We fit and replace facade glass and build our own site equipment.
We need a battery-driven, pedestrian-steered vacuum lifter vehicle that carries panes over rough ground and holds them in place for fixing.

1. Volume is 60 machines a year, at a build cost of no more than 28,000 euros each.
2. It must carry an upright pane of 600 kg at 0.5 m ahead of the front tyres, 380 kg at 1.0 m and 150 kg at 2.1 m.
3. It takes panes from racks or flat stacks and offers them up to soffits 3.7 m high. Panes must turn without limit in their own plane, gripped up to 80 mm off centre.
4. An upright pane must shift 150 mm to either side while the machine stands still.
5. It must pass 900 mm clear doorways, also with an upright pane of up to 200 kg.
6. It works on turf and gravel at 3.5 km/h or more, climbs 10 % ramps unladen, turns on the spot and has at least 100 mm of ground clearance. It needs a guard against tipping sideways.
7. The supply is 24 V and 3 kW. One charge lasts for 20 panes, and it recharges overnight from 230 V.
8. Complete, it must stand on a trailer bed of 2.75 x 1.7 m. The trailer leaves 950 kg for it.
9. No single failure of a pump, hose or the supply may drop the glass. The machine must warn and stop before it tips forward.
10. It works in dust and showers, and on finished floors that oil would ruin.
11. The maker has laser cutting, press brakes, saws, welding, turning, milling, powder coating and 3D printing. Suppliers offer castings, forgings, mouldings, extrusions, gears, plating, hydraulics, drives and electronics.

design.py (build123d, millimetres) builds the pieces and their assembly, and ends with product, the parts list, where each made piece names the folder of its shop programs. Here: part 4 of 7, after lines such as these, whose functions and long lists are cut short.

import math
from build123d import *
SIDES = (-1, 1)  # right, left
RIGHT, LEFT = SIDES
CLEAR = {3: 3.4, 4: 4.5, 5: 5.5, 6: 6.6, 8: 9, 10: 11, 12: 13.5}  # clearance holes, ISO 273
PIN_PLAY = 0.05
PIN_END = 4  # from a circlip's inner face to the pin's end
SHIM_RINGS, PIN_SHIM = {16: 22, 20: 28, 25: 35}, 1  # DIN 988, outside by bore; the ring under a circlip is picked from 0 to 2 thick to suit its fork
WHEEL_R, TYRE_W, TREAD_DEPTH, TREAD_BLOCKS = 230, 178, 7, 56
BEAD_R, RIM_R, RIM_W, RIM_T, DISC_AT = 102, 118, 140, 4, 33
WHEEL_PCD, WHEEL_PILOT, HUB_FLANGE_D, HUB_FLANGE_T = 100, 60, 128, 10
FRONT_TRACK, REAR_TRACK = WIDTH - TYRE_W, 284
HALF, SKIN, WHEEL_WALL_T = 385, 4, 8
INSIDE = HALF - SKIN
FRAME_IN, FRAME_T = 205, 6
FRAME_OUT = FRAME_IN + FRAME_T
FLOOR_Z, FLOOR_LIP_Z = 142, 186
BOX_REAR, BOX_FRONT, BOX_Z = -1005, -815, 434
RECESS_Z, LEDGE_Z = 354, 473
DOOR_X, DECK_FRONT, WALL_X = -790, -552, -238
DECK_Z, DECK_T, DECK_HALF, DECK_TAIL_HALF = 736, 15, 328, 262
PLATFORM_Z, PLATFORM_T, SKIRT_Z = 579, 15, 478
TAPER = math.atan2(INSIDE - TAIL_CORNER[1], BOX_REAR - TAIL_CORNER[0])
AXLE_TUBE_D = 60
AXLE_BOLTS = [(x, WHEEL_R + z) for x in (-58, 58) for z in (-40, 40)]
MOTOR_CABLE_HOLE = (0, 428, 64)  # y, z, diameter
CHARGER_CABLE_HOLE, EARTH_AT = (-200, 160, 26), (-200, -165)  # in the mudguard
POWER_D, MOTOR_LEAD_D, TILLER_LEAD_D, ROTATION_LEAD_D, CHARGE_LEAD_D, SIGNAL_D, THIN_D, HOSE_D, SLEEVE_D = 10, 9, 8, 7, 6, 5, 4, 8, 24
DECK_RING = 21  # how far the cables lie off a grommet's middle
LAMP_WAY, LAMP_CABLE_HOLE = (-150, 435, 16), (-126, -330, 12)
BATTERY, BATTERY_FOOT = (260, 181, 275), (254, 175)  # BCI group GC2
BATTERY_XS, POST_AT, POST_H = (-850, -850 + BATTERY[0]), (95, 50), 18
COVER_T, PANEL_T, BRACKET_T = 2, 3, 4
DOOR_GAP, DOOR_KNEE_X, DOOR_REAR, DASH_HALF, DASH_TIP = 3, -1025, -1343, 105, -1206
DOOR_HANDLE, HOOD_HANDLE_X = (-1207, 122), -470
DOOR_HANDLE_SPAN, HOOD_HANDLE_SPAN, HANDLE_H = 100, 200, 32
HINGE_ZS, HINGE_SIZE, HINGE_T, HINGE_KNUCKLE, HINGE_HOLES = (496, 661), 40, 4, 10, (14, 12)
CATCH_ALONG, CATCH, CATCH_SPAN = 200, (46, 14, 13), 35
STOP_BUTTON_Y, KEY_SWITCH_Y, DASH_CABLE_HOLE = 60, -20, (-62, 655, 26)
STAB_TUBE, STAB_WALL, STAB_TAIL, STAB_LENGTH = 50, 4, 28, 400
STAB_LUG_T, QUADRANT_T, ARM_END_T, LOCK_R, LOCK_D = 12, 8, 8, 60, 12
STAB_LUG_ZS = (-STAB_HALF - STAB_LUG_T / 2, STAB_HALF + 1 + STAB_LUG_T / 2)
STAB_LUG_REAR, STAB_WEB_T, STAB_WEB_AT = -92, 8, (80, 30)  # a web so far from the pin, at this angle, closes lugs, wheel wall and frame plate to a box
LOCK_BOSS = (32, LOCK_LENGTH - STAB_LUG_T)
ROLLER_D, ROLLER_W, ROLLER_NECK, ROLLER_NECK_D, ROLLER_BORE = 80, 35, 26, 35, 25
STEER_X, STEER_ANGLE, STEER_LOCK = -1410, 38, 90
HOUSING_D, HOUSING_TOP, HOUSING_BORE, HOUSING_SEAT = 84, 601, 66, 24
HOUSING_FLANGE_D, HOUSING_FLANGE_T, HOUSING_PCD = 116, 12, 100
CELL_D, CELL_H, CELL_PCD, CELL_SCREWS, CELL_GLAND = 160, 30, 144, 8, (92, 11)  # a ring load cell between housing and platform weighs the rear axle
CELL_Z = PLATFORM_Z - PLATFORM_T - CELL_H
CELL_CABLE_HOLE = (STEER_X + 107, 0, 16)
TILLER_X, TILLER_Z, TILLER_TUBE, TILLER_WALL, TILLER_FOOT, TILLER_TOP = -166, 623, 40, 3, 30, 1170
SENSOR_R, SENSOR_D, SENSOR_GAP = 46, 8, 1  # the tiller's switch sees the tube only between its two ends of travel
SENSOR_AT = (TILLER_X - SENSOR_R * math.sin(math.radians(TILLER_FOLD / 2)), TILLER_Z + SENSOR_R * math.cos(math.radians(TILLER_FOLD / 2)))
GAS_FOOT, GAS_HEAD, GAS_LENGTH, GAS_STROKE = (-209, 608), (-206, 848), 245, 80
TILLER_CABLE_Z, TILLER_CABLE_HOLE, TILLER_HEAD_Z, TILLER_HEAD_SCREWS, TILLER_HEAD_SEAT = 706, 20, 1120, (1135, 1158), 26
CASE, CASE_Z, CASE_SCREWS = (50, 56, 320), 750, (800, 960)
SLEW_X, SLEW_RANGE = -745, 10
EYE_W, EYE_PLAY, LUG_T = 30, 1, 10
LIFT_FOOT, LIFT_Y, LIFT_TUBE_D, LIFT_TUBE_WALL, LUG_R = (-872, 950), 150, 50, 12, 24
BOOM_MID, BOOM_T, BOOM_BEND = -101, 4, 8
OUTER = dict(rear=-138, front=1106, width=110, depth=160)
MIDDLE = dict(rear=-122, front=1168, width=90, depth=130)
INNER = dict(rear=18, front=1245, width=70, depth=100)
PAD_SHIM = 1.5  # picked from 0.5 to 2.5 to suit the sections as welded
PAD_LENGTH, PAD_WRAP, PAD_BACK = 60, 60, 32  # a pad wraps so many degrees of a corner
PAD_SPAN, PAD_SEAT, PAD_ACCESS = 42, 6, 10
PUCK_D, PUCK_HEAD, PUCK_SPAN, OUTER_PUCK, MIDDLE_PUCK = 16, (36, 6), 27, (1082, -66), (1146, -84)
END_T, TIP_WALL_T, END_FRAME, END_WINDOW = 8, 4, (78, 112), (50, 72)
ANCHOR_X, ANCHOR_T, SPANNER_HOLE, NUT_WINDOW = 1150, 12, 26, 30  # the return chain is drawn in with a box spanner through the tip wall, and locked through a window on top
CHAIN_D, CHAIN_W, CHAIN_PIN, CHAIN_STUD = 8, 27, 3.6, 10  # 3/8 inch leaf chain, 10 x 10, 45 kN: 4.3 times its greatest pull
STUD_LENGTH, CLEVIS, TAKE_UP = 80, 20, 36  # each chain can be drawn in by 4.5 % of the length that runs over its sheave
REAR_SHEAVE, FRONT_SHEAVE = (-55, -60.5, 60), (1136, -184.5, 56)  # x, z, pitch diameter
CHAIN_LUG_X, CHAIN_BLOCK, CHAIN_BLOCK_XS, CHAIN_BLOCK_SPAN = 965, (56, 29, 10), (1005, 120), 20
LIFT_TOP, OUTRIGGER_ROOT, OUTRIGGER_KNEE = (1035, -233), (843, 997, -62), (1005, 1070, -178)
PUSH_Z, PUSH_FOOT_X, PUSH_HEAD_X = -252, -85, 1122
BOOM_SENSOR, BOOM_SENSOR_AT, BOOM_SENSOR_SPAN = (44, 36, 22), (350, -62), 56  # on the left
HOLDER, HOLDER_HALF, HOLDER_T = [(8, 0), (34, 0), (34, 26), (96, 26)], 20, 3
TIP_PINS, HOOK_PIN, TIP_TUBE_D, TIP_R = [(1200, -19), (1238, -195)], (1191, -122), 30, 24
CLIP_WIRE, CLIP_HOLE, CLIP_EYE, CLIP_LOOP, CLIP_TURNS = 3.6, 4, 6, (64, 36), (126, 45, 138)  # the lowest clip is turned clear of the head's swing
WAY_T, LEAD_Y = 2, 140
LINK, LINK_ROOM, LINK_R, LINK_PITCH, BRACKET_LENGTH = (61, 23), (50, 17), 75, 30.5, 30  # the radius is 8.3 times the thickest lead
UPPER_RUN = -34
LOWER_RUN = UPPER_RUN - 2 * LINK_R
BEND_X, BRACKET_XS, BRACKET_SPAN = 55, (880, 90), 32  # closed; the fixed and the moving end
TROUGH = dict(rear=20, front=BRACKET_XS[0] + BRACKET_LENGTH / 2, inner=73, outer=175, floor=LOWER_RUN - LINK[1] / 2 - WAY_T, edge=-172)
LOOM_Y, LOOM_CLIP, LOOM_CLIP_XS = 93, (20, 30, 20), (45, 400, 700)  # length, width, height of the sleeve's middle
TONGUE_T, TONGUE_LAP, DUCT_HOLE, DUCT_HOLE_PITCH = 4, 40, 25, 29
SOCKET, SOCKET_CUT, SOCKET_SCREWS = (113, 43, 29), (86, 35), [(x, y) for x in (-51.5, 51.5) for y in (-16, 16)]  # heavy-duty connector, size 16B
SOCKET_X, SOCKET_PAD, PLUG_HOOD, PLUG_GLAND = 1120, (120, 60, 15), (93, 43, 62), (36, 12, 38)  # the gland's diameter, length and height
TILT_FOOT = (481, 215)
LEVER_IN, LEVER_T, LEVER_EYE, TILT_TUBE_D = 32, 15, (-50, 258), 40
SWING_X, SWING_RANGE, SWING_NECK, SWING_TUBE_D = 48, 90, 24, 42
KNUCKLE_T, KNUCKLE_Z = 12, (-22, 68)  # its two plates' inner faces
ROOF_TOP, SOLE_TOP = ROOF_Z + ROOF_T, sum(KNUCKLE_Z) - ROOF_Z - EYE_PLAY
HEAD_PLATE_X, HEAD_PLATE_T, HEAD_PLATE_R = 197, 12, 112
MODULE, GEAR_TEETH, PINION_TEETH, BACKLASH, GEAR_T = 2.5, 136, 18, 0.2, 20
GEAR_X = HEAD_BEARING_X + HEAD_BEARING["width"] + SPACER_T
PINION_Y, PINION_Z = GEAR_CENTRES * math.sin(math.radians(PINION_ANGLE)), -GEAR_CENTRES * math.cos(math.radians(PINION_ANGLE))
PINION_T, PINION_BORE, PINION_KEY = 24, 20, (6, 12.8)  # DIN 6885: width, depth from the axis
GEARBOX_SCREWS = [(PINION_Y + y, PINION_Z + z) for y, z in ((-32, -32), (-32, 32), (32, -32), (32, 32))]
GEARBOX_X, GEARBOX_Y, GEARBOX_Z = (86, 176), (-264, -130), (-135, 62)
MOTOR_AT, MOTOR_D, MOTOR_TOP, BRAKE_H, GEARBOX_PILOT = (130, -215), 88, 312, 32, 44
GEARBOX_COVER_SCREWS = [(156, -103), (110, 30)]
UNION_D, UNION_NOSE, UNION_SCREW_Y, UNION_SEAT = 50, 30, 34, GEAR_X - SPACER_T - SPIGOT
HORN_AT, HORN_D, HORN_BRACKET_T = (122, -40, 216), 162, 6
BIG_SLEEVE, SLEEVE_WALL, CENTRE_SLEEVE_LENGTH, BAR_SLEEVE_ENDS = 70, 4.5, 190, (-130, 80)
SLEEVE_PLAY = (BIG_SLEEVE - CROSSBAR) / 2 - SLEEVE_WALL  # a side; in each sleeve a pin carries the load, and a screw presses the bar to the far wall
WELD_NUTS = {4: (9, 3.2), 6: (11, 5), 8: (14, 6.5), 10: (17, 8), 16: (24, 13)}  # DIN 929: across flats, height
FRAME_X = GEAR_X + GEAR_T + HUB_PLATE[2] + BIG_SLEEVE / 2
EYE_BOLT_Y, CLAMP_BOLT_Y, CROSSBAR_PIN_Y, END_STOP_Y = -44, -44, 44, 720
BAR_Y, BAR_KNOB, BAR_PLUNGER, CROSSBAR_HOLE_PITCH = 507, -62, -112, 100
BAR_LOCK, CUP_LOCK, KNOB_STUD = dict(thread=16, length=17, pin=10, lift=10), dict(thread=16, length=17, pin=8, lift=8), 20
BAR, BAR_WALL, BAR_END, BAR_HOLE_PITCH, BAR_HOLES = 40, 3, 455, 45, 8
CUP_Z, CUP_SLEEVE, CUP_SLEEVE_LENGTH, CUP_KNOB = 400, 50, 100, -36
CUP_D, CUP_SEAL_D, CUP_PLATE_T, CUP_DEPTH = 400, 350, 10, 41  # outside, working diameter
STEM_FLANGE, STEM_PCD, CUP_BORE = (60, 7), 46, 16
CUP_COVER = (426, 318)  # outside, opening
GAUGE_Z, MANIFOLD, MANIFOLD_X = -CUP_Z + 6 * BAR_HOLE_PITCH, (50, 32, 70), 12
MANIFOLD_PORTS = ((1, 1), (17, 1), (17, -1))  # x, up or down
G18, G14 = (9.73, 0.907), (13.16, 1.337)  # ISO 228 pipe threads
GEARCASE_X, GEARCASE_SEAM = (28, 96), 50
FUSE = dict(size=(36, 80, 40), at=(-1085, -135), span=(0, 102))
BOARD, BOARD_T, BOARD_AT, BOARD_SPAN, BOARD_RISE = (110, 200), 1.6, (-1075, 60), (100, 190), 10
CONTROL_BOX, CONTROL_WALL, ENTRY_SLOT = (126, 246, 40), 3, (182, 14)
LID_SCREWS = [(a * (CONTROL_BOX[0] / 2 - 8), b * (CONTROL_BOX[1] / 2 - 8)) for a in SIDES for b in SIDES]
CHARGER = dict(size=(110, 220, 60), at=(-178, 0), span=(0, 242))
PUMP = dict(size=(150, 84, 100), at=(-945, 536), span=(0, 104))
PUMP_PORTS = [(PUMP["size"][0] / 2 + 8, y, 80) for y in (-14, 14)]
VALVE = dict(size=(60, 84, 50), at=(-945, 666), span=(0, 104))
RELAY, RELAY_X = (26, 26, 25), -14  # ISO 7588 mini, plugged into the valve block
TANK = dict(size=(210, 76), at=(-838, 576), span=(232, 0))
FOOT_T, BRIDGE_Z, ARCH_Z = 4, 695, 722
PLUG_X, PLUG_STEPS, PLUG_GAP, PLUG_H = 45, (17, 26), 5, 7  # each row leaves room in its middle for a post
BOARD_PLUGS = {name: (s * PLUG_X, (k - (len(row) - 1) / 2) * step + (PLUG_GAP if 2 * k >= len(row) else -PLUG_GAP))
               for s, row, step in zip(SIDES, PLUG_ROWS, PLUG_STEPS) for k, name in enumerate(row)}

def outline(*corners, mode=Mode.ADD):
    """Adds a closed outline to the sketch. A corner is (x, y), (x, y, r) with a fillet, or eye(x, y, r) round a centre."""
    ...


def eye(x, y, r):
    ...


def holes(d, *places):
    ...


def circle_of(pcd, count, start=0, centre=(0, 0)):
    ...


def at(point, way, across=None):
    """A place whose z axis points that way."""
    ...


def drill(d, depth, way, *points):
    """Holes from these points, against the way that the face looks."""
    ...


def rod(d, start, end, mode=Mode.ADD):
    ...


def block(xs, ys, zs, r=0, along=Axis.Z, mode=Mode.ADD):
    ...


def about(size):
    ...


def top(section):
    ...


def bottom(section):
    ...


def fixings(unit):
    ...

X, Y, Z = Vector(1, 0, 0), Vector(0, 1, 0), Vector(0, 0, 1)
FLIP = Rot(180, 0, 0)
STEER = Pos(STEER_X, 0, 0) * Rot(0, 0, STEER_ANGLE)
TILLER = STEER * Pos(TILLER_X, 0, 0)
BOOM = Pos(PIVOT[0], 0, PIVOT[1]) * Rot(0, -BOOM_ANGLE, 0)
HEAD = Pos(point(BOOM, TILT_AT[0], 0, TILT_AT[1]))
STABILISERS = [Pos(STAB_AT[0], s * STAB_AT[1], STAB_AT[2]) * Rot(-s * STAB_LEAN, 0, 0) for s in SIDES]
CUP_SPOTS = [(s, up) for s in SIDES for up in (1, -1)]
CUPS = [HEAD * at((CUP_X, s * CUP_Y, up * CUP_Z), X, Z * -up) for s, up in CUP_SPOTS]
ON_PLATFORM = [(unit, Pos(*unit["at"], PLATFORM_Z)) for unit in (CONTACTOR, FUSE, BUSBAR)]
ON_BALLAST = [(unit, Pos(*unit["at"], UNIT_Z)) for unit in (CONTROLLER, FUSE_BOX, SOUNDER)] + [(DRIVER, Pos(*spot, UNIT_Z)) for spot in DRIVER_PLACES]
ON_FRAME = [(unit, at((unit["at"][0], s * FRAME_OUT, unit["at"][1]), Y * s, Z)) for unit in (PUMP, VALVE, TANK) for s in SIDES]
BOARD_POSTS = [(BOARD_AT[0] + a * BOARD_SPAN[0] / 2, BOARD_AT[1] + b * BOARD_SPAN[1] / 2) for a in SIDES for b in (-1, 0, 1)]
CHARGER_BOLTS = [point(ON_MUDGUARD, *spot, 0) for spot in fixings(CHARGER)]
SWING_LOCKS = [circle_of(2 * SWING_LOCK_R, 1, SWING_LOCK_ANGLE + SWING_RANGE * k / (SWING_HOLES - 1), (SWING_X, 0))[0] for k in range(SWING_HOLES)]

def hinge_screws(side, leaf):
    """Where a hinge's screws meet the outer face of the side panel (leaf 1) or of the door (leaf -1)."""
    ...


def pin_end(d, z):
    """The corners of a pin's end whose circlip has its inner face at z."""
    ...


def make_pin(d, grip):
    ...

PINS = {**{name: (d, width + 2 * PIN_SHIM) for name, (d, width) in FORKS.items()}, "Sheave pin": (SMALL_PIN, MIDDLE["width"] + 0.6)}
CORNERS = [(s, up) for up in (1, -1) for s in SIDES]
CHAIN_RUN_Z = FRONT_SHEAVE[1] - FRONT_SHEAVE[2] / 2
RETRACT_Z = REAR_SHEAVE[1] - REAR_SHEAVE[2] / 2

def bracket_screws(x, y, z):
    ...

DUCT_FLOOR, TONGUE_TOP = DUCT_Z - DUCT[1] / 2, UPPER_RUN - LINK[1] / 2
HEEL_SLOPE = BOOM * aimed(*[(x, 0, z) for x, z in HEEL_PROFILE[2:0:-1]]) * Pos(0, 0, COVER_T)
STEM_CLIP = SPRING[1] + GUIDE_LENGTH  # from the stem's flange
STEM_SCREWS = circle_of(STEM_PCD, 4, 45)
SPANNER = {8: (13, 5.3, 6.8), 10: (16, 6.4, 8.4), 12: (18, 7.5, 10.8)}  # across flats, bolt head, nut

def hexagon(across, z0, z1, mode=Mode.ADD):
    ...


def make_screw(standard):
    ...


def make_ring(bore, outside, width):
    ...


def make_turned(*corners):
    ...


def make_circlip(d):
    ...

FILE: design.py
def make_rim():
    half, well, disc = RIM_W / 2, BEAD_R - 14, DISC_AT + RIM_T
    with BuildPart() as rim:
        with BuildSketch(Plane.XZ):
            outline((WHEEL_PILOT / 2, DISC_AT), (WHEEL_PILOT / 2, disc), (70, disc), (well - 3, disc + 8), (BEAD_R - 3, disc + 16), (BEAD_R - 3, half + 3, 4), (RIM_R - 3, half + 3), (RIM_R - 3, half + 8), (RIM_R, half + 8),
                    (RIM_R, half, 3), (BEAD_R, half), (BEAD_R, disc + 12), (well, disc + 2), (well, -30), (BEAD_R, -44), (BEAD_R, -half), (RIM_R, -half, 3), (RIM_R, -half - 8), (RIM_R - 3, -half - 8),
                    (RIM_R - 3, -half - 3), (BEAD_R - 3, -half - 3, 4), (BEAD_R - 3, -45), (well - 3, -31), (well - 3, disc + 3), (70, DISC_AT))
        revolve(axis=Axis.Z)
        drill(CLEAR[12], RIM_T, Z, *[(x, y, disc) for x, y in circle_of(WHEEL_PCD, 4)])
    return rim.part


HUB_FACE = FRONT_TRACK / 2 + DISC_AT
DRIVE_MOTOR = (-20, 128)  # x, z from the axle


def make_transaxle():
    x, z = DRIVE_MOTOR
    with BuildPart() as axle:
        with BuildSketch(Plane.XZ.offset(45)):
            outline(eye(0, 0, 92), eye(x, z, 72), eye(-60, 50, 60))
        extrude(amount=105)
        rod(AXLE_TUBE_D, (0, 25 - HUB_FACE, 0), (0, HUB_FACE - 25, 0))
        rod(128, (x, -45, z), (x, 140, z))  # motor
        rod(104, (x, 140, z), (x, 188, z))  # brake
        block((x - 84, x - 60), (20, 90), (z - 20, z + 20), 4, Axis.X)  # terminals
        for s in SIDES:
            block(about(150), (s * FRAME_IN, s * (FRAME_IN - 16)), about(114), 12, Axis.Y)
            drill(12, 16, Y * s, *[(a, s * FRAME_IN, b - WHEEL_R) for a, b in AXLE_BOLTS])
            rod(30.1, (0, s * 60, 0), (0, s * HUB_FACE, 0), Mode.SUBTRACT)
            rod(50.1, (0, s * (HUB_FACE - 70), 0), (0, s * (HUB_FACE - 50), 0), Mode.SUBTRACT)
    return axle.part


def make_half_shaft():
    back, pilot = HUB_FACE - HUB_FLANGE_T - 4, WHEEL_PILOT / 2 - 0.1
    with BuildPart() as shaft:
        with BuildSketch(Plane.XZ):
            outline((0, 61), (15, 61), (15, HUB_FACE - 69.9), (25, HUB_FACE - 69.9), (25, HUB_FACE - 50.1), (15, HUB_FACE - 50.1), (15, back), (HUB_FLANGE_D / 2, back), (HUB_FLANGE_D / 2, HUB_FACE),
                    (pilot, HUB_FACE), (pilot, HUB_FACE + 14, 2), (17, HUB_FACE + 14), (17, HUB_FACE + 8), (0, HUB_FACE + 8))
        revolve(axis=Axis.Z)
        hexagon(22, HUB_FACE + 8, HUB_FACE + 18)
        drill(12, HUB_FLANGE_T + 4, Z, *[(x, y, HUB_FACE) for x, y in circle_of(WHEEL_PCD, 4)])
    return shaft.part


def make_roller():
    r, w, bore = ROLLER_D / 2, ROLLER_W, ROLLER_BORE / 2 + PIN_PLAY
    return make_turned((bore, 0), (20, 0), (22, 3), (r - 9, 3), (r - 7, 1), (r, 1, 5), (r, w - 1, 5), (r - 7, w - 1), (r - 9, w - 3), (22, w - 3), (20, w), (bore, w))


def make_load_cell():
    bore, hub, rim, r = HOUSING_D / 2 + PIN_PLAY, HOUSING_FLANGE_D / 2, CELL_PCD / 2 - 8, CELL_D / 2
    with BuildPart() as cell:
        with BuildSketch(Plane.XZ):
            outline((bore + 1, 0), (hub, 0), (hub, 8), (rim, 8), (rim, 0), (r, 0), (r, CELL_H), (rim, CELL_H), (rim, CELL_H - 8), (hub, CELL_H - 8), (hub, CELL_H - 2), (bore, CELL_H - 2), (bore, 1))
        revolve(axis=Axis.Z)
        rod(12, (r - 2, 0, CELL_GLAND[1]), (CELL_GLAND[0], 0, CELL_GLAND[1]))
        drill(8, 18, -Z, *[(x, y, 0) for x, y in circle_of(HOUSING_PCD, CELL_SCREWS)])
        drill(CLEAR[8], CELL_H, -Z, *[(x, y, 0) for x, y in circle_of(CELL_PCD, CELL_SCREWS, 22.5)])
    return cell.part


def make_tiller_switch():
    with BuildPart() as switch:
        rod(SENSOR_D, (0, 0, 0), (0, 0, 16))
        block((-4, 12), about(8), (16, 24), 1)  # its angled plug
    return switch.part


def plunger_room(lock):
    """The spring's room in an indexing plunger: its diameter, floor and ceiling."""
    floor = max(-lock["lift"] - 5, 3 - lock["length"])
    return lock["thread"] - 4, floor, floor + lock["lift"] + 5


def make_plunger_body(lock):
    room, floor, ceiling = plunger_room(lock)
    with BuildPart() as body:
        rod(lock["thread"], (0, 0, -lock["length"]), (0, 0, 0))
        hexagon(lock["thread"] + 2, 0, 10)
        drill(lock["pin"] + 0.1, lock["length"] + 10, Z, (0, 0, 10))
        drill(room, ceiling - floor, Z, (0, 0, ceiling))
    return body.part


def make_plunger_pin(lock):
    (room, floor, _), r, tip, knob = plunger_room(lock), lock["pin"] / 2, -lock["length"] - lock["lift"], 10.3
    collar, neck = room / 2 - 0.1, lock["thread"] / 2 + 1
    return make_turned((0, tip), (r - 1, tip), (r, tip + 1), (r, floor), (collar, floor), (collar, floor + 5), (r, floor + 5), (r, knob), (neck, knob), (neck, knob + 14),
                       (neck + 5.5, knob + 21, 2), (neck + 5, knob + 31, 4), (0, knob + 32))


def gas_eye(x, toward):
    rod(16, (x, -5, 0), (x, 5, 0))
    rod(9, (x + toward * 5, 0, 0), (x + toward * 20, 0, 0))
    drill(8.1, 10, Y, (x, 5, 0))


def make_gas_tube():
    with BuildPart() as tube:
        gas_eye(0, 1)
        rod(18, (20, 0, 0), (142, 0, 0))
        rod(15, (35, 0, 0), (35 + GAS_STROKE + 8, 0, 0), Mode.SUBTRACT)
        rod(8.1, (40, 0, 0), (142, 0, 0), Mode.SUBTRACT)
    return tube.part


def make_gas_rod():
    piston = 35 + GAS_STROKE - GAS_LENGTH
    with BuildPart() as stem:
        gas_eye(0, -1)
        rod(8, (-20, 0, 0), (piston, 0, 0))
        rod(14.9, (piston, 0, 0), (piston + 8, 0, 0))
    return stem.part


TILLER_HEAD_ROWS = [(0, 54, 54, 0), (25, 60, 66, 0), (70, 76, 84, 5), (150, 92, 96, 14), (215, 96, 100, 18), (248, 80, 96, 16)]  # height, depth, width, lean
THUMB_AT = (40, 208)


def make_tiller_head():
    with BuildPart() as head:
        for z, depth, width, lean in TILLER_HEAD_ROWS:
            with BuildSketch(Plane.XY.offset(z)):
                with Locations((lean, 0)):
                    RectangleRounded(depth, width, depth / 4)
        loft()
        for s in SIDES:
            with BuildLine() as path:
                FilletPolyline((0, s * 30, 196), (-4, s * 186, 190), (-8, s * 176, 92), (-2, s * 15, 46), radius=42)
            with BuildSketch(Plane(path.line @ 0, z_dir=path.line % 0)):
                Circle(17)
            sweep()
            rod(40, (THUMB_AT[0], s * 40, THUMB_AT[1]), (THUMB_AT[0], s * 53, THUMB_AT[1]))
        block(about(TILLER_TUBE + 0.3), about(TILLER_TUBE + 0.3), (0, TILLER_TOP - TILLER_HEAD_Z), 5, mode=Mode.SUBTRACT)
        for z in TILLER_HEAD_SCREWS:
            for s in SIDES:
                rod(17, (s * 50, 0, z - TILLER_HEAD_Z), (s * TILLER_HEAD_SEAT, 0, z - TILLER_HEAD_Z), Mode.SUBTRACT)
            rod(CLEAR[6], (-50, 0, z - TILLER_HEAD_Z), (50, 0, z - TILLER_HEAD_Z), Mode.SUBTRACT)
    return head.part


def make_thumb_control():
    with BuildPart() as wing:
        with BuildSketch(Plane.XZ):
            outline(eye(0, 0, 21), eye(-2, -32, 12), (22, -4, 10), eye(44, 14, 7))
        extrude(amount=16, both=True)
        chamfer(wing.edges().filter_by(lambda e: abs(abs(e.center().Y) - 16) < 0.01), 3)
    return wing.part


def make_belly_button():
    _, depth, width, _ = TILLER_HEAD_ROWS[-1]
    with BuildPart() as button:
        for z, size in ((0, 1), (14, 0.96), (26, 0.78), (32, 0.45)):
            with BuildSketch(Plane.XY.offset(z)):
                RectangleRounded(depth * size, width * size, depth * size / 4)
        loft()
    return button.part


def make_document_case():
    deep, wide, high = CASE
    with BuildPart() as case:
        block((0, deep), about(wide), (0, high), 6)
        block((0, deep + 3), about(wide + 6), (high - 105, high - 88), 7)
        block((12, deep - 3), about(wide - 6), (3, high - 3), 3, mode=Mode.SUBTRACT)
        block((20, 30), about(10), (0, 4), mode=Mode.SUBTRACT)  # drain
        drill(6, 12, -X, *[(0, 0, z - CASE_Z) for z in CASE_SCREWS])
    return case.part


# ---------------------------------------------------------------- bought: actuators

PISTON, NOSE = 22, 16


def make_actuator(a):
    back, front = GEARCASE_X
    cavity, motor_end = a["end"] - NOSE - a["stroke"] - PISTON, front + a["long"]
    with BuildPart() as case:
        with BuildSketch(Plane.XZ):
            outline(eye(0, 0, a["pin"] + 1), (back + 2, -a["pin"] - 1), (back + 2, a["pin"] + 1))
            holes(a["pin"], (0, 0))
        extrude(amount=EYE_W / 2, both=True)
        with BuildSketch(Plane.YZ.offset(back)):
            outline(eye(0, 0, a["tube"] / 2 + 7), eye(0, a["offset"], a["motor"] / 2 + 4))
        gearcase = extrude(amount=front - back, mode=Mode.PRIVATE)
        add(gearcase.fillet(6, gearcase.faces().filter_by(Axis.X).edges()))
        with BuildSketch(Plane.YZ.offset(GEARCASE_SEAM)):  # the seam of its lid
            Circle(2 * a["offset"])
            outline(eye(0, 0, a["tube"] / 2 + 6), eye(0, a["offset"], a["motor"] / 2 + 3), mode=Mode.SUBTRACT)
        extrude(amount=1, mode=Mode.SUBTRACT)
        for y, z in [(s * y, z) for s in SIDES for y, z in ((24, a["offset"] / 2), (18, a["offset"] + 14))]:
            rod(8.5, (back, y, z), (back - 3, y, z))  # the lid's screws
        if "strap" in a:
            rod(a["tube"] + 8, (a["strap"] - 9, 0, 0), (a["strap"] + 9, 0, 0))
            block((a["strap"] - 14, a["strap"] + 14), (a["tube"] / 2, a["tube"] / 2 + 18), about(20), 3, Axis.Y)  # end switch
        rod(a["tube"], (front - 8, 0, 0), (a["end"], 0, 0))
        rod(a["tube"] + 3, (a["end"] - 30, 0, 0), (a["end"], 0, 0))
        rod(a["motor"], (front - 8, 0, a["offset"]), (motor_end, 0, a["offset"]))
        rod(a["motor"] + 4, (motor_end - 34, 0, a["offset"]), (motor_end - 22, 0, a["offset"]))
        rod(a["motor"] / 2, (motor_end, 0, a["offset"]), (motor_end + 12, 0, a["offset"]))  # pulse sensor
        rod(20, (back, 0, a["offset"]), (back - 18, 0, a["offset"]))  # cable gland
        rod(a["tube"] - 8, (cavity, 0, 0), (a["end"] - NOSE, 0, 0), Mode.SUBTRACT)
        rod(a["rod"] + 0.1, (cavity, 0, 0), (a["end"], 0, 0), Mode.SUBTRACT)
        rod(a["rod"] - 10, (cavity - 1, 0, 0), (a["end"] - NOSE, 0, 0))  # ball screw
    return case.part


def make_actuator_rod(a):
    piston, neck = a["end"] - NOSE - a["stroke"] - PISTON - a["closed"], max(a["end"] - a["closed"] + 1, -30)
    with BuildPart() as ram:
        with BuildSketch(Plane.XZ):
            outline(eye(0, 0, a["pin"] - 1), (neck, a["rod"] / 2 - 1), (neck, 1 - a["rod"] / 2))
            holes(a["pin"], (0, 0))
        extrude(amount=EYE_W / 2, both=True)
        rod(a["rod"], (piston, 0, 0), (neck, 0, 0))
        rod(a["tube"] - 8.2, (piston, 0, 0), (piston + PISTON, 0, 0))  # ball nut
        rod(a["rod"] - 9.8, (piston, 0, 0), (neck - 8, 0, 0), Mode.SUBTRACT)
    return ram.part


def make_gearmotor():
    (x0, x1), (y0, y1), (z0, z1), (x, y) = GEARBOX_X, GEARBOX_Y, GEARBOX_Z, MOTOR_AT
    with BuildPart() as drive:
        block((x0, x1), (y0, y1), (z0, z1), 10, Axis.X)
        block((x1, HEAD_PLATE_X), (PINION_Y - 44, PINION_Y + 44), (PINION_Z - 44, PINION_Z + 44), 10, Axis.X)
        rod(GEARBOX_PILOT, (x1, PINION_Y, PINION_Z), (HEAD_PLATE_X + 8, PINION_Y, PINION_Z))
        rod(30.1, (x1 - 30, PINION_Y, PINION_Z), (HEAD_PLATE_X + 8, PINION_Y, PINION_Z), Mode.SUBTRACT)
        rod(50.1, (x1 - 30, PINION_Y, PINION_Z), (x1 - 10, PINION_Y, PINION_Z), Mode.SUBTRACT)
        drill(8, 16, X, *[(HEAD_PLATE_X, *spot) for spot in GEARBOX_SCREWS])
        drill(8, 14, -Y, *[(a, y0, b) for a, b in GEARBOX_COVER_SCREWS])
    with BuildPart() as motor:
        r = MOTOR_D / 2
        with BuildSketch(Plane.XZ):
            outline((0, z1), (31, z1), (31, 112), (r - 4, 118), (r - 4, 136), (r, 136), (r, 146), (r - 1.5, 146), (r - 1.5, 272), (r, 272), (r, MOTOR_TOP - BRAKE_H), (0, MOTOR_TOP - BRAKE_H))
        revolve(axis=Axis.Z)
        block((r - 8, r + 26), about(56), (190, 300), 6, Axis.X)  # terminal box
        rod(24, (8, -r + 6, 256), (8, -r - 6, 256))  # brush cap
        rod(MOTOR_D + 1, (0, 0, MOTOR_TOP - BRAKE_H), (0, 0, MOTOR_TOP), Mode.SUBTRACT)
    return drive.part + Pos(x, y, 0) * motor.part


def make_motor_brake():
    r = MOTOR_D / 2
    return make_turned((0, 0), (r - 1, 0), (r, 1), (r, BRAKE_H, 8), (0, BRAKE_H))


def make_gearmotor_shaft():
    seat, collar = GEAR_X - (PINION_T - GEAR_T) / 2, GEARBOX_X[1] - 29.9
    with BuildPart() as shaft:
        with BuildSketch(Plane.XZ):
            outline((0, collar), (25, collar), (25, collar + 19.8), (15, collar + 19.8), (15, seat), ((PINION_BORE - PIN_PLAY) / 2, seat), *pin_end(PINION_BORE, seat + PINION_T + 0.1))
        revolve(axis=Axis.Z)
        block((0, PINION_KEY[1] - 0.3), about(PINION_KEY[0]), (seat + 2, seat + PINION_T - 2))
    return shaft.part


# ---------------------------------------------------------------- bought: vacuum

def make_union_body():
    with BuildPart() as body:
        rod(UNION_D, (0, 0, HEAD_PLATE_X - 60), (0, 0, HEAD_PLATE_X))
        block(about(36), about(2 * UNION_SCREW_Y + 18), (HEAD_PLATE_X - 8, HEAD_PLATE_X), 10)
        drill(CLEAR[6], 8, Z, *[(0, s * UNION_SCREW_Y, HEAD_PLATE_X) for s in SIDES])
        rod(24.1, (0, 0, HEAD_PLATE_X - 45), (0, 0, HEAD_PLATE_X), Mode.SUBTRACT)
        rod(34.1, (0, 0, HEAD_PLATE_X - 45), (0, 0, HEAD_PLATE_X - 35), Mode.SUBTRACT)
    return body.part


def make_union_rotor():
    x, seat, r = HEAD_PLATE_X, UNION_SEAT, UNION_NOSE / 2
    return make_turned((0, x - 44.9), (17, x - 44.9), (17, x - 35.1), (12, x - 35.1), (12, x + 1), (19, x + 1), (19, seat), (r, seat), (r, GEAR_X + 9), (r - 2, GEAR_X + 9), (r - 2, GEAR_X + 18), (0, GEAR_X + 18))

def make_cup_plate():
    back, r, bore = STEM_FLANGE[1], CUP_D / 2 - 4, CUP_BORE / 2
    with BuildPart() as plate:
        with BuildSketch(Plane.XZ):
            outline((bore, back + 1), (bore + 0.6, back), (r, back, 3), (r, back + CUP_PLATE_T), (bore, back + CUP_PLATE_T))
        revolve(axis=Axis.Z)
        drill(6, CUP_PLATE_T - 0.4, -Z, *[(x, y, back) for x, y in STEM_SCREWS])
    return plate.part


def make_cup_pad():
    back, r, seal = STEM_FLANGE[1] + CUP_PLATE_T, CUP_D / 2, CUP_SEAL_D / 2
    ribs = [c for k in range(5) for c in ((152 - 28 * k, back + 8), (150 - 28 * k, back + 16), (138 - 28 * k, back + 16), (136 - 28 * k, back + 8))]
    with BuildPart() as pad:
        with BuildSketch(Plane.XZ):
            outline((8, back), (r - 4, back), (r - 2, back + 10), (r, CUP_DEPTH), (r - 5, CUP_DEPTH), (seal, back + 14), (seal - 6, back + 8), *ribs, (8, back + 8))
        revolve(axis=Axis.Z)
        with Locations((0, 0, back + 13)):
            with PolarLocations(88, 8):
                Box(136, 7, 8, mode=Mode.SUBTRACT)  # air channels
    return pad.part


def make_cup_cover():
    r, hem, back, face = CUP_COVER[0] / 2, CUP_COVER[1] / 2, STEM_FLANGE[1], CUP_DEPTH
    with BuildPart() as cover:
        with BuildSketch(Plane.XZ):
            outline((0, face), (CUP_D / 2, face), (CUP_D / 2, back), (hem, back), (hem, back - 5, 3), (r - 10, back - 8, 14), (r, back + 10, 14), (r - 6, face + 3, 9), (0, face + 3))
        revolve(axis=Axis.Z)
    return cover.part


def make_elbow():
    with BuildPart() as elbow:
        rod(G18[0], (0, 0, -6), (0, 0, 0))
        hexagon(13, 0, 5)
        rod(12, (0, 0, 5), (0, 0, 15))
        rod(15, (-7.5, 0, 15), (23.5, 0, 15))
        rod(5.6, (0, 0, -6), (0, 0, 15), Mode.SUBTRACT)
        rod(8, (-3, 0, 15), (23.5, 0, 15), Mode.SUBTRACT)
    return elbow.part


def make_manifold():
    deep, wide, high = MANIFOLD
    with BuildPart() as body:
        block(about(deep), about(wide), about(high), 2)
        for x, up in MANIFOLD_PORTS:
            rod(14, (x, 0, up * high / 2), (x, 0, up * (high / 2 + 10)))
            rod(8, (x, 0, 0), (x, 0, up * (high / 2 + 10)), Mode.SUBTRACT)
        rod(8, (-deep / 2, 0, 0), (19, 0, 0), Mode.SUBTRACT)
        drill(G14[0], 14, -X, (-deep / 2, 0, 0))
        drill(8, wide, Y, *[(-MANIFOLD_X, wide / 2, s * BAR_HOLE_PITCH / 2) for s in SIDES])
    return body.part


def make_gauge():
    with BuildPart() as gauge:
        with BuildSketch(Plane.XZ):
            outline((0, -11), (G14[0] / 2, -11), (G14[0] / 2, 0), (8, 0), (8, 8), (38, 8, 4), (38, 28), (40, 28), (40, 36, 2), (35, 36), (35, 32), (36, 32), (36, 31), (0, 31))
        revolve(axis=Axis.Z)
    return gauge.part


def make_gauge_dial():
    with BuildPart() as dial:
        rod(72, (0, 0, 31), (0, 0, 32))
        block((-8, 28), about(2), (32, 33))
        with Locations(*[Rot(0, 0, 27 * k) * Pos(31, 0, 32) for k in range(11)]):
            Box(5, 1, 0.6, mode=Mode.SUBTRACT)
    return dial.part


def make_horn():
    r = HORN_D / 2
    with BuildPart() as horn:
        with BuildSketch(Plane.XZ):
            outline((0, -16), (4, -16), (4, 0), (36, 0), (44, 8), (r, 8), (r, 20, 3), (r - 8, 20), (r - 10, 16), (18, 24), (16, 32), (0, 32))
        revolve(axis=Axis.Z)
        with BuildSketch(Plane.XY.offset(14)):
            with PolarLocations(48, 10):
                SlotOverall(34, 11)
        extrude(amount=12, mode=Mode.SUBTRACT)
    return horn.part


# ---------------------------------------------------------------- bought: electrics and fittings

def make_battery():
    long, wide, high = BATTERY
    with BuildPart() as cell:
        block(*map(about, BATTERY_FOOT), (0, high - 30), 8)
        block(about(long), about(wide), (high - 30, high), 8)
        for s in SIDES:
            rod(20, (s * POST_AT[0], s * POST_AT[1], high), (s * POST_AT[0], s * POST_AT[1], high + POST_H))
    return cell.part


def feet(unit):
    """Adds a unit's base with its two fixing holes."""
    long, wide = (max(size - 10, span + 16) if span else min(size, 40) for size, span in zip(unit["size"], unit["span"]))
    block(about(long), about(wide), (0, FOOT_T), 4)
    drill(CLEAR[6], FOOT_T, Z, *[(x, y, FOOT_T) for x, y in fixings(unit)])


def studs(unit, count):
    """The tops of a unit's terminals, in a row along y; more than eight stand in two rows."""
    (long, wide, high), row = unit["size"], count if count <= 8 else count // 2
    return [(long / 2 - 15 - 45 * (k // row), wide * ((k % row + 0.5) / row - 0.5), high + 10) for k in range(count)]


def make_unit(unit, terminals, fins=0):
    long, wide, high = unit["size"]
    with BuildPart() as box:
        feet(unit)
        block(about(long), about(wide), (0, high), 6)
        for x, y, z in studs(unit, terminals):
            rod(10, (x, y, high), (x, y, z))
        for k in range(fins):
            block((-long / 2, long / 2 - 34), [wide * ((k + 1) / (fins + 1) - 0.5) + d for d in about(4)], (high - 12, high), mode=Mode.SUBTRACT)
    return box.part


EARTH_TAG_T, EARTH_WASHER = 0.8, (6.4, 11, 0.7)


def make_earth_tag():
    with BuildPart() as tag:
        with BuildSketch():
            outline(eye(0, 0, 5.5), (16, -2.3), (16, 2.3))
            holes(6.5, (0, 0))
        extrude(amount=EARTH_TAG_T)
        rod(4.6, (10, 0, 2.3), (16, 0, 2.3))
    return tag.part


def make_isolator():
    long, _, high = FUSE["size"]
    with BuildPart() as switch:
        add(make_unit(FUSE, 2))
        rod(16, (0, 0, high), (0, 0, high + 14))
        block(about(long), about(8), (high + 14, high + 32), 3)  # its handle
    return switch.part


def make_control_box():
    (long, wide, high), wall = CONTROL_BOX, CONTROL_WALL
    with BuildPart() as box:
        block(about(long), about(wide), (0, high), 8)
        block(about(long - 2 * wall), about(wide - 2 * wall), (wall, high), 8 - wall, mode=Mode.SUBTRACT)
        for x, y in LID_SCREWS:
            rod(13, (x, y, wall), (x, y, high))
        drill(4, 12, Z, *[(x, y, high) for x, y in LID_SCREWS])
        drill(CLEAR[4], wall, Z, *[(x - BOARD_AT[0], y - BOARD_AT[1], wall) for x, y in BOARD_POSTS])
    return box.part


def make_control_lid():  # its gasket isn't drawn
    with BuildPart() as lid:
        with BuildSketch():
            RectangleRounded(*CONTROL_BOX[:2], 8)
            with Locations(*[(s * PLUG_X, 0) for s in SIDES]):
                SlotOverall(*ENTRY_SLOT, rotation=90, mode=Mode.SUBTRACT)
            holes(CLEAR[4], *LID_SCREWS)
        extrude(amount=CONTROL_WALL)
    return lid.part


def make_head_socket():
    long, wide, deep = SOCKET
    with BuildPart() as socket:
        block(about(long), about(wide), (0, FOOT_T), 4)
        block(about(PLUG_HOOD[0]), about(wide), (0, deep), 6)
        block(about(SOCKET_CUT[0] - 1), about(SOCKET_CUT[1] - 1), (-12, 0), 3)  # its inserts
        drill(CLEAR[4], FOOT_T, Z, *[(x, y, FOOT_T) for x, y in SOCKET_SCREWS])
    return socket.part


def make_head_plug():
    (long, wide, deep), (gland, reach, high) = PLUG_HOOD, PLUG_GLAND
    with BuildPart() as plug:
        block(about(long), about(wide), (0, deep), 6)
        rod(gland, (long / 2 - 6, 0, high), (long / 2 + reach, 0, high))
        for s in SIDES:
            block(about(60), (s * wide / 2, s * (wide / 2 + 3)), (-10, 12), 3, Axis.Y)  # its locking lever
    return plug.part


def make_boom_sensor():
    long, wide, high = BOOM_SENSOR
    with BuildPart() as sensor:
        block(about(BOOM_SENSOR_SPAN + 12), about(wide), (0, FOOT_T), 4)
        block(about(long), about(wide), (0, high), 4)
        rod(12, (0, 0, high / 2), (0, wide / 2 + 14, high / 2))  # its M12 plug
        drill(CLEAR[4], FOOT_T, Z, *[(x, 0, FOOT_T) for x in about(BOOM_SENSOR_SPAN)])
    return sensor.part


def make_valve_block():
    with BuildPart() as valves:
        add(make_unit(VALVE, 7))
        block([RELAY_X + d for d in about(RELAY[0])], about(RELAY[1]), (VALVE["size"][2], VALVE["size"][2] + RELAY[2]), 2)  # its pump relay
    return valves.part


def make_charger():
    _, wide, _ = CHARGER["size"]
    with BuildPart() as charger:
        add(make_unit(CHARGER, 3, 14))
        block(about(24.5), (-wide / 2, 16 - wide / 2), (24, 40.5), 3, Axis.Y, Mode.SUBTRACT)  # IEC 60320 C14 inlet
    return charger.part


def make_pump():
    long, wide, high = PUMP["size"]
    with BuildPart() as pump:
        feet(PUMP)
        block((-20, 20), about(50), (0, 30))
        rod(66, (-long / 2, 0, 50), (20, 0, 50))
        block((10, long / 2), about(wide), (8, high), 10, Axis.X)
        for x, y, z in PUMP_PORTS:
            rod(14, (long / 2, y, z), (x, y, z))
    return pump.part


def make_tank():
    long, d = TANK["size"]
    with BuildPart() as tank:
        feet(TANK)
        block(about(long - 60), about(24), (0, 16))
        vessel = Solid.make_cylinder(d / 2, long, Plane((-long / 2, 0, d / 2 + 8), z_dir=X))
        add(vessel.fillet(20, vessel.edges().filter_by(GeomType.CIRCLE)))
        rod(d - 6, (12 - long / 2, 0, d / 2 + 8), (long / 2 - 12, 0, d / 2 + 8), Mode.SUBTRACT)
        rod(14, (70, 0, d + 6), (70, 0, d + 18))
        rod(8, (70, 0, d), (70, 0, d + 18), Mode.SUBTRACT)
    return tank.part


def make_panel_switch(stop):
    with BuildPart() as switch:
        rod(29.5, (0, 0, 0), (0, 0, 11))
        rod(22, (0, 0, -14), (0, 0, 0))
        block(about(15), about(15), (-45, -14), 2)
        if not stop:
            block(about(3), about(20), (11, 34), 1)
    return switch.part


def make_stop_head():
    return make_turned((0, 11), (9, 11), (9, 20), (20, 22), (20, 36, 6), (0, 39))


def make_work_lamp():
    with BuildPart() as lamp:
        block((-34, 30), about(100), (38, 146), 20, Axis.X)
        for k in range(-3, 4):
            block((-34, -18), [12 * k + d for d in about(5)], (38, 146), mode=Mode.SUBTRACT)
        block((24, 30), about(84), (46, 138), 14, Axis.X, Mode.SUBTRACT)
        block((24, 27), about(90), (43, 141), 17, Axis.X, Mode.SUBTRACT)
        block(about(24), about(30), (6, 40), 4)
        rod(24, (0, 0, 0), (0, 0, 6))
        drill(8, 16, -Z, (0, 0, 0))
    return lamp.part


def make_lamp_lens():
    with BuildPart() as lens:
        block((24, 31), about(84), (46, 138), 14, Axis.X)
        block((24, 27), about(90), (43, 141), 17, Axis.X)
    return lens.part


def make_pendant():
    with BuildPart() as pendant:
        for x, wide, high in ((-35, 34, 24), (-15, 62, 44), (60, 70, 48), (85, 62, 38), (132, 60, 36)):
            with BuildSketch(Plane.YZ.offset(x)):
                with Locations((0, high / 2)):
                    RectangleRounded(wide, high, 8)
        loft(ruled=True)
        for x in (2, 22, 42):
            for s in SIDES:
                rod(14, (x, s * 14, 40), (x, s * 14, 51))
        rod(16, (-50, 0, 12), (-35, 0, 12))
        rod(12, (120, 0, 18), (132, 0, 18), Mode.SUBTRACT)
        rod(16, (120, 0, 18), (126, 0, 18), Mode.SUBTRACT)
    return pendant.part


def make_pendant_stop():
    return make_turned((0, -12), (8, -12), (8, -6), (6, -6), (6, 0), (8, 0), (8, 4), (14, 5), (14, 14, 4), (0, 15))


def make_handle(span):
    with BuildPart() as handle:
        with BuildSketch(Plane.XZ):
            half, leg = span / 2, 8
            outline((-half - leg, 0), (leg - half, 0), (leg - half, HANDLE_H - 9, 4), (half - leg, HANDLE_H - 9, 4), (half - leg, 0), (half + leg, 0), (half + leg, HANDLE_H, 6), (-half - leg, HANDLE_H, 6))
        extrude(amount=10, both=True)
        drill(6, 14, -Z, *[(s * span / 2, 0, 0) for s in SIDES])
    return handle.part


def make_hinge_leaf(leaf):
    """The fixed (1) or the door's (-1) leaf; the pin is the z axis, the panels lie toward -y."""
    r, half, middle = HINGE_KNUCKLE / 2, HINGE_SIZE / 2, 8
    spans = [(-half, -middle), (middle, half)] if leaf > 0 else [about(2 * middle - 0.2)]
    with BuildPart() as hinge:
        block((leaf * (r + 0.5), leaf * half), (-r, HINGE_T - r), about(HINGE_SIZE))
        for z0, z1 in spans:
            rod(HINGE_KNUCKLE, (0, 0, z0), (0, 0, z1))
            block((0, leaf * half), (-r, HINGE_T - r), (z0, z1))
        rod(4 if leaf > 0 else 4.1, (0, 0, -half), (0, 0, half), Mode.ADD if leaf > 0 else Mode.SUBTRACT)
        drill(CLEAR[4], HINGE_T, Y, *[(leaf * HINGE_HOLES[0], HINGE_T - r, s * HINGE_HOLES[1]) for s in SIDES])
    return hinge.part


def make_magnetic_catch():
    long, deep, high = CATCH
    with BuildPart() as catch:
        block(about(long), about(deep - 2), (0, FOOT_T), 3)
        block(about(CATCH_SPAN - 11), about(deep), (0, high))
        drill(CLEAR[3], FOOT_T, Z, *[(s * CATCH_SPAN / 2, 0, FOOT_T) for s in SIDES])
    return catch.part


# ---------------------------------------------------------------- assembly

# Every screw without a lock nut is set with threadlocker.
SCREWS = {"Tail ballast bolt": "ISO10642 M12x30", "Top ballast bolt": "ISO4017 M12x75", "Side ballast bolt": "ISO4017 M12x20", "Battery stop screw": "ISO4762 M8x20", "Axle bolt": "ISO4017 M12x20",
          "Wheel bolt": "ISO4017 M12x20", "Unit screw": "ISO4762 M6x10", "Charger bolt": "ISO4762 M6x16", "Earth screw": "ISO4762 M6x12", "Tray screw": "ISO4762 M4x6", "Catch screw": "ISO4762 M3x10",
          "Board screw": "ISO4762 M4x6", "Lid screw": "ISO7380 M4x12", "Hinge screw": "ISO7380 M4x10", "Handle screw": "ISO4762 M6x12", "Housing screw": "ISO4762 M8x25", "Cell screw": "ISO4762 M8x40",
          "Spindle screw": "ISO4017 M12x25", "Hub screw": "ISO4017 M10x16", "Case screw": "ISO4762 M6x12", "Tiller head screw": "ISO4762 M6x60", "Slew ring screw": "ISO4762 M10x35",
          "Pedestal screw": "ISO4762 M10x70", "Column screw": "ISO4762 M12x40", "Front pad screw": "ISO10642 M4x12", "Rear pad screw": "ISO7380 M4x10", "Puck screw": "ISO7380 M4x12",
          "Stop screw": "ISO7380 M8x20", "Chain block screw": "ISO7380 M8x12", "Bracket screw": "ISO7380 M6x16", "Clip screw": "ISO7380 M6x16", "Sensor screw": "ISO4762 M4x8",
          "End stop": "ISO4762 M6x8", "Socket screw": "ISO4762 M4x12", "Heel screw": "ISO7380 M4x6", "Head ring screw": "ISO4762 M8x25", "Gear screw": "ISO4762 M8x35", "Hub bolt": "ISO4017 M12x25",
          "Gearbox screw": "ISO4762 M8x25", "Cover screw": "ISO7380 M8x12", "Guard screw": "ISO4762 M5x16", "Union screw": "ISO4762 M6x16", "Crossbar bolt": "ISO4017 M10x20",
          "Manifold screw": "ISO7380 M8x55", "Guide screw": "ISO4762 M5x8", "Cup screw": "ISO4762 M6x16", "Lamp bolt": "ISO4017 M8x16"}

# Each cable's place in a grommet, and its diameter
DECK_WAYS = {"tilt": (0, 0, MOTOR_LEAD_D), **{name: (*spot, d) for spot, (name, d) in zip(circle_of(2 * DECK_RING, 10), (
    ("sensor", SIGNAL_D), ("hose 2", HOSE_D), ("horn", THIN_D), ("lift 2", MOTOR_LEAD_D), ("telescope", MOTOR_LEAD_D), ("pendant", POWER_D), ("slew", MOTOR_LEAD_D), ("lift 1", MOTOR_LEAD_D),
    ("rotation", ROTATION_LEAD_D), ("hose 1", HOSE_D)))}}
DASH_WAYS = {"tiller": (-4, 0, TILLER_LEAD_D), "tiller switch": (6, 0, THIN_D)}
PLUG_LEADS = {**dict.fromkeys(BOARD_PLUGS, SIGNAL_D), **dict.fromkeys(("tiller switch", "load cell", "horn"), THIN_D), "tiller": TILLER_LEAD_D, "pendant": POWER_D}
WALL_WAYS = {name: (*spot, d) for spot, (name, d) in zip(circle_of(2 * DECK_RING, 6), (
    ("charge minus", CHARGE_LEAD_D), ("charge plus", CHARGE_LEAD_D), ("lamp", SIGNAL_D), ("motor plus", POWER_D), ("motor minus", POWER_D), ("brake", SIGNAL_D)))}
CHARGER_WAYS = [(s * 5, 0, CHARGE_LEAD_D) for s in SIDES]


def pinned(name, *places):
    """Copies of a pin, and of the circlip and the shim ring at each of its ends."""
    d, grip = PINS[name]
    pin, clip, shim = make_pin(d, grip), make_circlip(d), make_ring(d, SHIM_RINGS[d], PIN_SHIM)
    ends = [place * end * Pos(0, 0, grip / 2) for place in places for end in (Pos(), FLIP)]
    return [place * pin for place in places], [end * Pos(0, 0, 0.2) * clip for end in ends], [end * Pos(0, 0, -PIN_SHIM) * shim for end in ends]


def across(frame, x, z, y=0):
    """The place of a round piece that lies across the machine."""
    return frame * at((x, y, z), Y, X)


def screws(name, places):
    screw = make_screw(SCREWS[name])
    return [place * screw for place in places]


def copies(piece, places):
    return [place * piece for place in places]


def pair(frame, y, x=0, z=0):
    return [frame * Pos(x, s * y, z) for s in SIDES]


def ring_of(frame, pcd, count, z, start=0):
    return [frame * Pos(x, y, z) for x, y in circle_of(pcd, count, start)]


if __name__ == "__main__":
    HERE = Pos()
    SLEW_AXIS = Pos(SLEW_X, 0, 0)
    FRAME = HEAD * Pos(FRAME_X, 0, 0)
    STAB_FLAT = [place * (HERE if s == RIGHT else FLIP) for s, place in zip(SIDES, STABILISERS)]
    STAB_ENDS = [place * at((-STAB_LENGTH, 0, 0), -X, Y) for place in STABILISERS]
    SIDE_PUCKS = [BOOM * at((x, s * (section["width"] / 2 + PAD_SHIM), z), Y * s, X) for section, (x, z) in ((OUTER, OUTER_PUCK), (MIDDLE, MIDDLE_PUCK)) for s in SIDES]
    STAB_WEBS = [place * Rot(0, 0, s * STAB_WEB_AT[1]) * Pos(0, -s * STAB_WEB_AT[0], 0) * Rot(0, 0, 180) for s, place in zip(SIDES, STABILISERS)]
    SKIRTS = [Pos(BOX_REAR, s * INSIDE, 0) * Rot(0, 0, s * math.degrees(TAPER)) * Pos(0, s * SKIN / 2, 0) for s in SIDES]
    LOCK_BOSSES = [place * Pos(-LOCK_R, 0, STAB_LUG_ZS[1] + STAB_LUG_T / 2) for place in STABILISERS]
    PLUNGERS = [place * Pos(0, 0, LOCK_BOSS[1]) for place in LOCK_BOSSES]
    BAR_FRAMES = [FRAME * Pos(0, s * BAR_Y, 0) * Rot(0, 0, 90 - s * 90) for s in SIDES]
    CUP_SLEEVES = [place * Rot(0, 90 - up * 90, 0) * Pos(0, -SLEEVE_PLAY, CUP_Z) for place in BAR_FRAMES for up in (1, -1)]
    CROSSBAR_AT, CENTRE_SLEEVE = FRAME * Pos(0, 0, -SLEEVE_PLAY), FRAME * Pos(0, 0, -2 * SLEEVE_PLAY)
    SWING, SWING_PLUNGER = HEAD * Pos(SWING_X, 0, 0), HEAD * Pos(*SWING_LOCKS[0], ROOF_TOP)
    SWING_TUBE = SWING * Pos(0, 0, sum(KNUCKLE_Z) / 2)
    MANIFOLDS = [FRAME * Pos(MANIFOLD_X, s * (BAR_Y - BAR / 2 - MANIFOLD[1] / 2), GAUGE_Z) for s in SIDES]
    ELBOWS = [place * FLIP * Rot(0, 0, 90 - s * 90) * Pos(0, 0, STEM_CLIP + PIN_END) for (s, _), place in zip(CUP_SPOTS, CUPS)]
    MIDDLE_END, INNER_END = (BOOM * at((section["rear"], 0, BOOM_MID), X, Y) for section in (MIDDLE, INNER))
    QUICK_PINS = [BOOM * at((x, 0, z), -Y, X) * Rot(0, 0, turn) for (x, z), turn in zip((*TIP_PINS, HOOK_PIN), CLIP_TURNS)]
    TIP_WALL = BOOM * at((INNER["front"], 0, BOOM_MID), X, Y)
    TIP_CAP, SOCKET_SEAT = TIP_WALL * Pos(0, RETRACT_Z - BOOM_MID, TIP_WALL_T), BOOM * Pos(SOCKET_X, LEAD_Y, DUCT_FLOOR)
    HEAD_SOCKET = SOCKET_SEAT * Pos(0, 0, -SOCKET_PAD[2]) * FLIP
    SENSOR_SEAT = across(BOOM, *BOOM_SENSOR_AT, OUTER["width"] / 2)
    LOOM_CLIPS = [BOOM * Pos(x, LOOM_Y, TROUGH["floor"] + WAY_T) for x in LOOM_CLIP_XS]
    TILLER_GROMMET = TILLER * at((TILLER_TUBE / 2, 0, TILLER_CABLE_Z), X, Y)
    DASH_GROMMET, CELL_GROMMET = at((DOOR_REAR - PANEL_T, *DASH_CABLE_HOLE[:2]), -X, Y), Pos(*CELL_CABLE_HOLE[:2], PLATFORM_Z)
    LOAD_CELL, TILLER_SWITCH = Pos(STEER_X, 0, CELL_Z), STEER * at((SENSOR_AT[0], TILLER_TUBE / 2 + SENSOR_GAP, SENSOR_AT[1]), Y, X)
    LID_TOP = PLATFORM_Z + CONTROL_BOX[2] + CONTROL_WALL
    ENTRIES = [at((BOARD_AT[0] + s * PLUG_X, BOARD_AT[1], LID_TOP), Z, Y) for s in SIDES]
    END_BRACKETS = [BOOM * Pos(x, LEAD_Y, z) for x, z in zip(BRACKET_XS, (LOWER_RUN, UPPER_RUN))]
    BRACKET_BOLTS = [(place * Pos(spot), sheet) for place, sheet in zip(END_BRACKETS, (WAY_T, TONGUE_T)) for spot in bracket_screws(0, 0, -LINK[1] / 2)]
    WALL_GROMMET, FRAME_GROMMET = at((WALL_X, *MOTOR_CABLE_HOLE[:2]), X, Y), at((LAMP_WAY[0], -FRAME_OUT, LAMP_WAY[1]), -Y)
    BAR_NUTS = [place * Pos(0, BAR_KNOB, BIG_SLEEVE / 2) for place in BAR_FRAMES] + [CENTRE_SLEEVE * at((0, y, up * BIG_SLEEVE / 2), Z * up) for y, up in ((EYE_BOLT_Y, 1), (CLAMP_BOLT_Y, -1))]
    CUP_NUTS = [place * at((0, -CUP_SLEEVE / 2, CUP_KNOB), -Y) for place in CUP_SLEEVES]
    PLUNGER_NUTS = [place * Pos(0, BAR_PLUNGER, BIG_SLEEVE / 2) for place in BAR_FRAMES] + [place * at((0, -CUP_SLEEVE / 2, BAR_HOLE_PITCH / 2), -Y) for place in CUP_SLEEVES]
    FRAME_PLUNGERS = [place * Pos(0, 0, WELD_NUTS[BAR_LOCK["thread"]][1]) for place in PLUNGER_NUTS]
    CLAMPED = Pos(0, 0, KNOB_STUD - SLEEVE_WALL - 2 * SLEEVE_PLAY)  # the tip bears on the bar, between two holes, and the head stands clear of its nut
    HINGE_SCREWS = [(at((x, y, z), Y * s), PANEL_T if leaf > 0 else COVER_T) for s in SIDES for leaf in (1, -1) for x, y, z in hinge_screws(s, leaf)]
    UNDER_GUARD = [Pos(x, y, LEDGE_Z - SKIN) * FLIP for x, y, *_ in (*CHARGER_BOLTS, EARTH_AT)]
    HANDLES = [Pos(DOOR_HANDLE[0], s * DOOR_HANDLE[1], DECK_Z) for s in SIDES] + [Pos(HOOD_HANDLE_X, 0, DECK_Z) * Rot(0, 0, 90)]
    HANDLE_SPANS = (DOOR_HANDLE_SPAN, DOOR_HANDLE_SPAN, HOOD_HANDLE_SPAN)
    PENDANT = HEEL_SLOPE * Pos(0, 0, HOLDER[-1][1] + HOLDER_T)
    HORN = HEAD * at(HORN_AT, -X, Y)
    UPPER_HEAD = TILLER * Pos(0, 0, TILLER_HEAD_Z)
    CHAIN_LUG = BOOM * at((CHAIN_LUG_X, 0, CHAIN_RUN_Z), X, Z)
    ANCHOR = BOOM * at((ANCHOR_X, 0, RETRACT_Z), X, Z)
    CHAIN_NUTS = [CHAIN_LUG * FLIP, CHAIN_LUG * Pos(0, 0, LUG_T), ANCHOR * FLIP, ANCHOR * Pos(0, 0, ANCHOR_T)]
    CHAIN_ENDS = [place * Pos(0, 0, SPANNER[CHAIN_STUD][2] + TAKE_UP) for place in CHAIN_NUTS[1:3]]
    CHAIN_BLOCKS = [BOOM * Pos(CHAIN_BLOCK_XS[0], 0, top(OUTER) - BOOM_T - CHAIN_BLOCK[2] / 2), BOOM * Pos(CHAIN_BLOCK_XS[1], 0, bottom(INNER) - CHAIN_BLOCK[2] / 2) * Rot(0, 0, 180)]
    UNITS = ON_PLATFORM + ON_BALLAST + ON_FRAME
    BATTERY_TOP = FLOOR_Z + BATTERY[2]

    def corners(guide, x):
        return [BOOM * at((x, s * (guide["width"] / 2 - BOOM_T), BOOM_MID + up * (guide["depth"] / 2 - BOOM_T)), X * s * up, Y * -s) for s, up in CORNERS]

    def pad_heads(pads, pad, depth):
        return [place * at((pad[1], depth, s * PAD_SPAN / 2), -Y) for place in pads for s in SIDES]

    FRONT_PADS = [place for section in (OUTER, MIDDLE) for place in corners(section, section["front"] - PAD_BACK)]
    REAR_PADS = [place for guide, section in ((OUTER, MIDDLE), (MIDDLE, INNER)) for place in corners(guide, section["rear"] + PAD_BACK)]

    def bushes(place, length):
        return [place * end * Pos(0, 0, length / 2) for end in (FLIP, HERE)]

    boom_pin, boom_clips, boom_shims = pinned("Boom pin", across(BOOM, 0, 0))
    lift_pin, lift_clips, lift_shims = pinned("Lift pin", across(HERE, *LIFT_FOOT))
    actuator_pins, actuator_clips, actuator_shims = pinned("Actuator pin", *[across(BOOM, *LIFT_TOP, s * LIFT_Y) for s in SIDES], across(BOOM, PUSH_FOOT_X, PUSH_Z))
    tilt_pin, tilt_clips, tilt_shims = pinned("Tilt pin", across(HEAD, 0, 0))
    carrier_pin, carrier_clips, carrier_shims = pinned("Carrier pin", across(BOOM, *TILT_FOOT))
    lever_pin, lever_clips, lever_shims = pinned("Lever pin", across(HEAD, *LEVER_EYE))
    sheave_pin, sheave_clips, _ = pinned("Sheave pin", across(BOOM, *REAR_SHEAVE[:2]))
    nose_pins, nose_clips, nose_shims = pinned("Nose pin", across(BOOM, *FRONT_SHEAVE[:2]), across(BOOM, PUSH_HEAD_X, PUSH_Z))
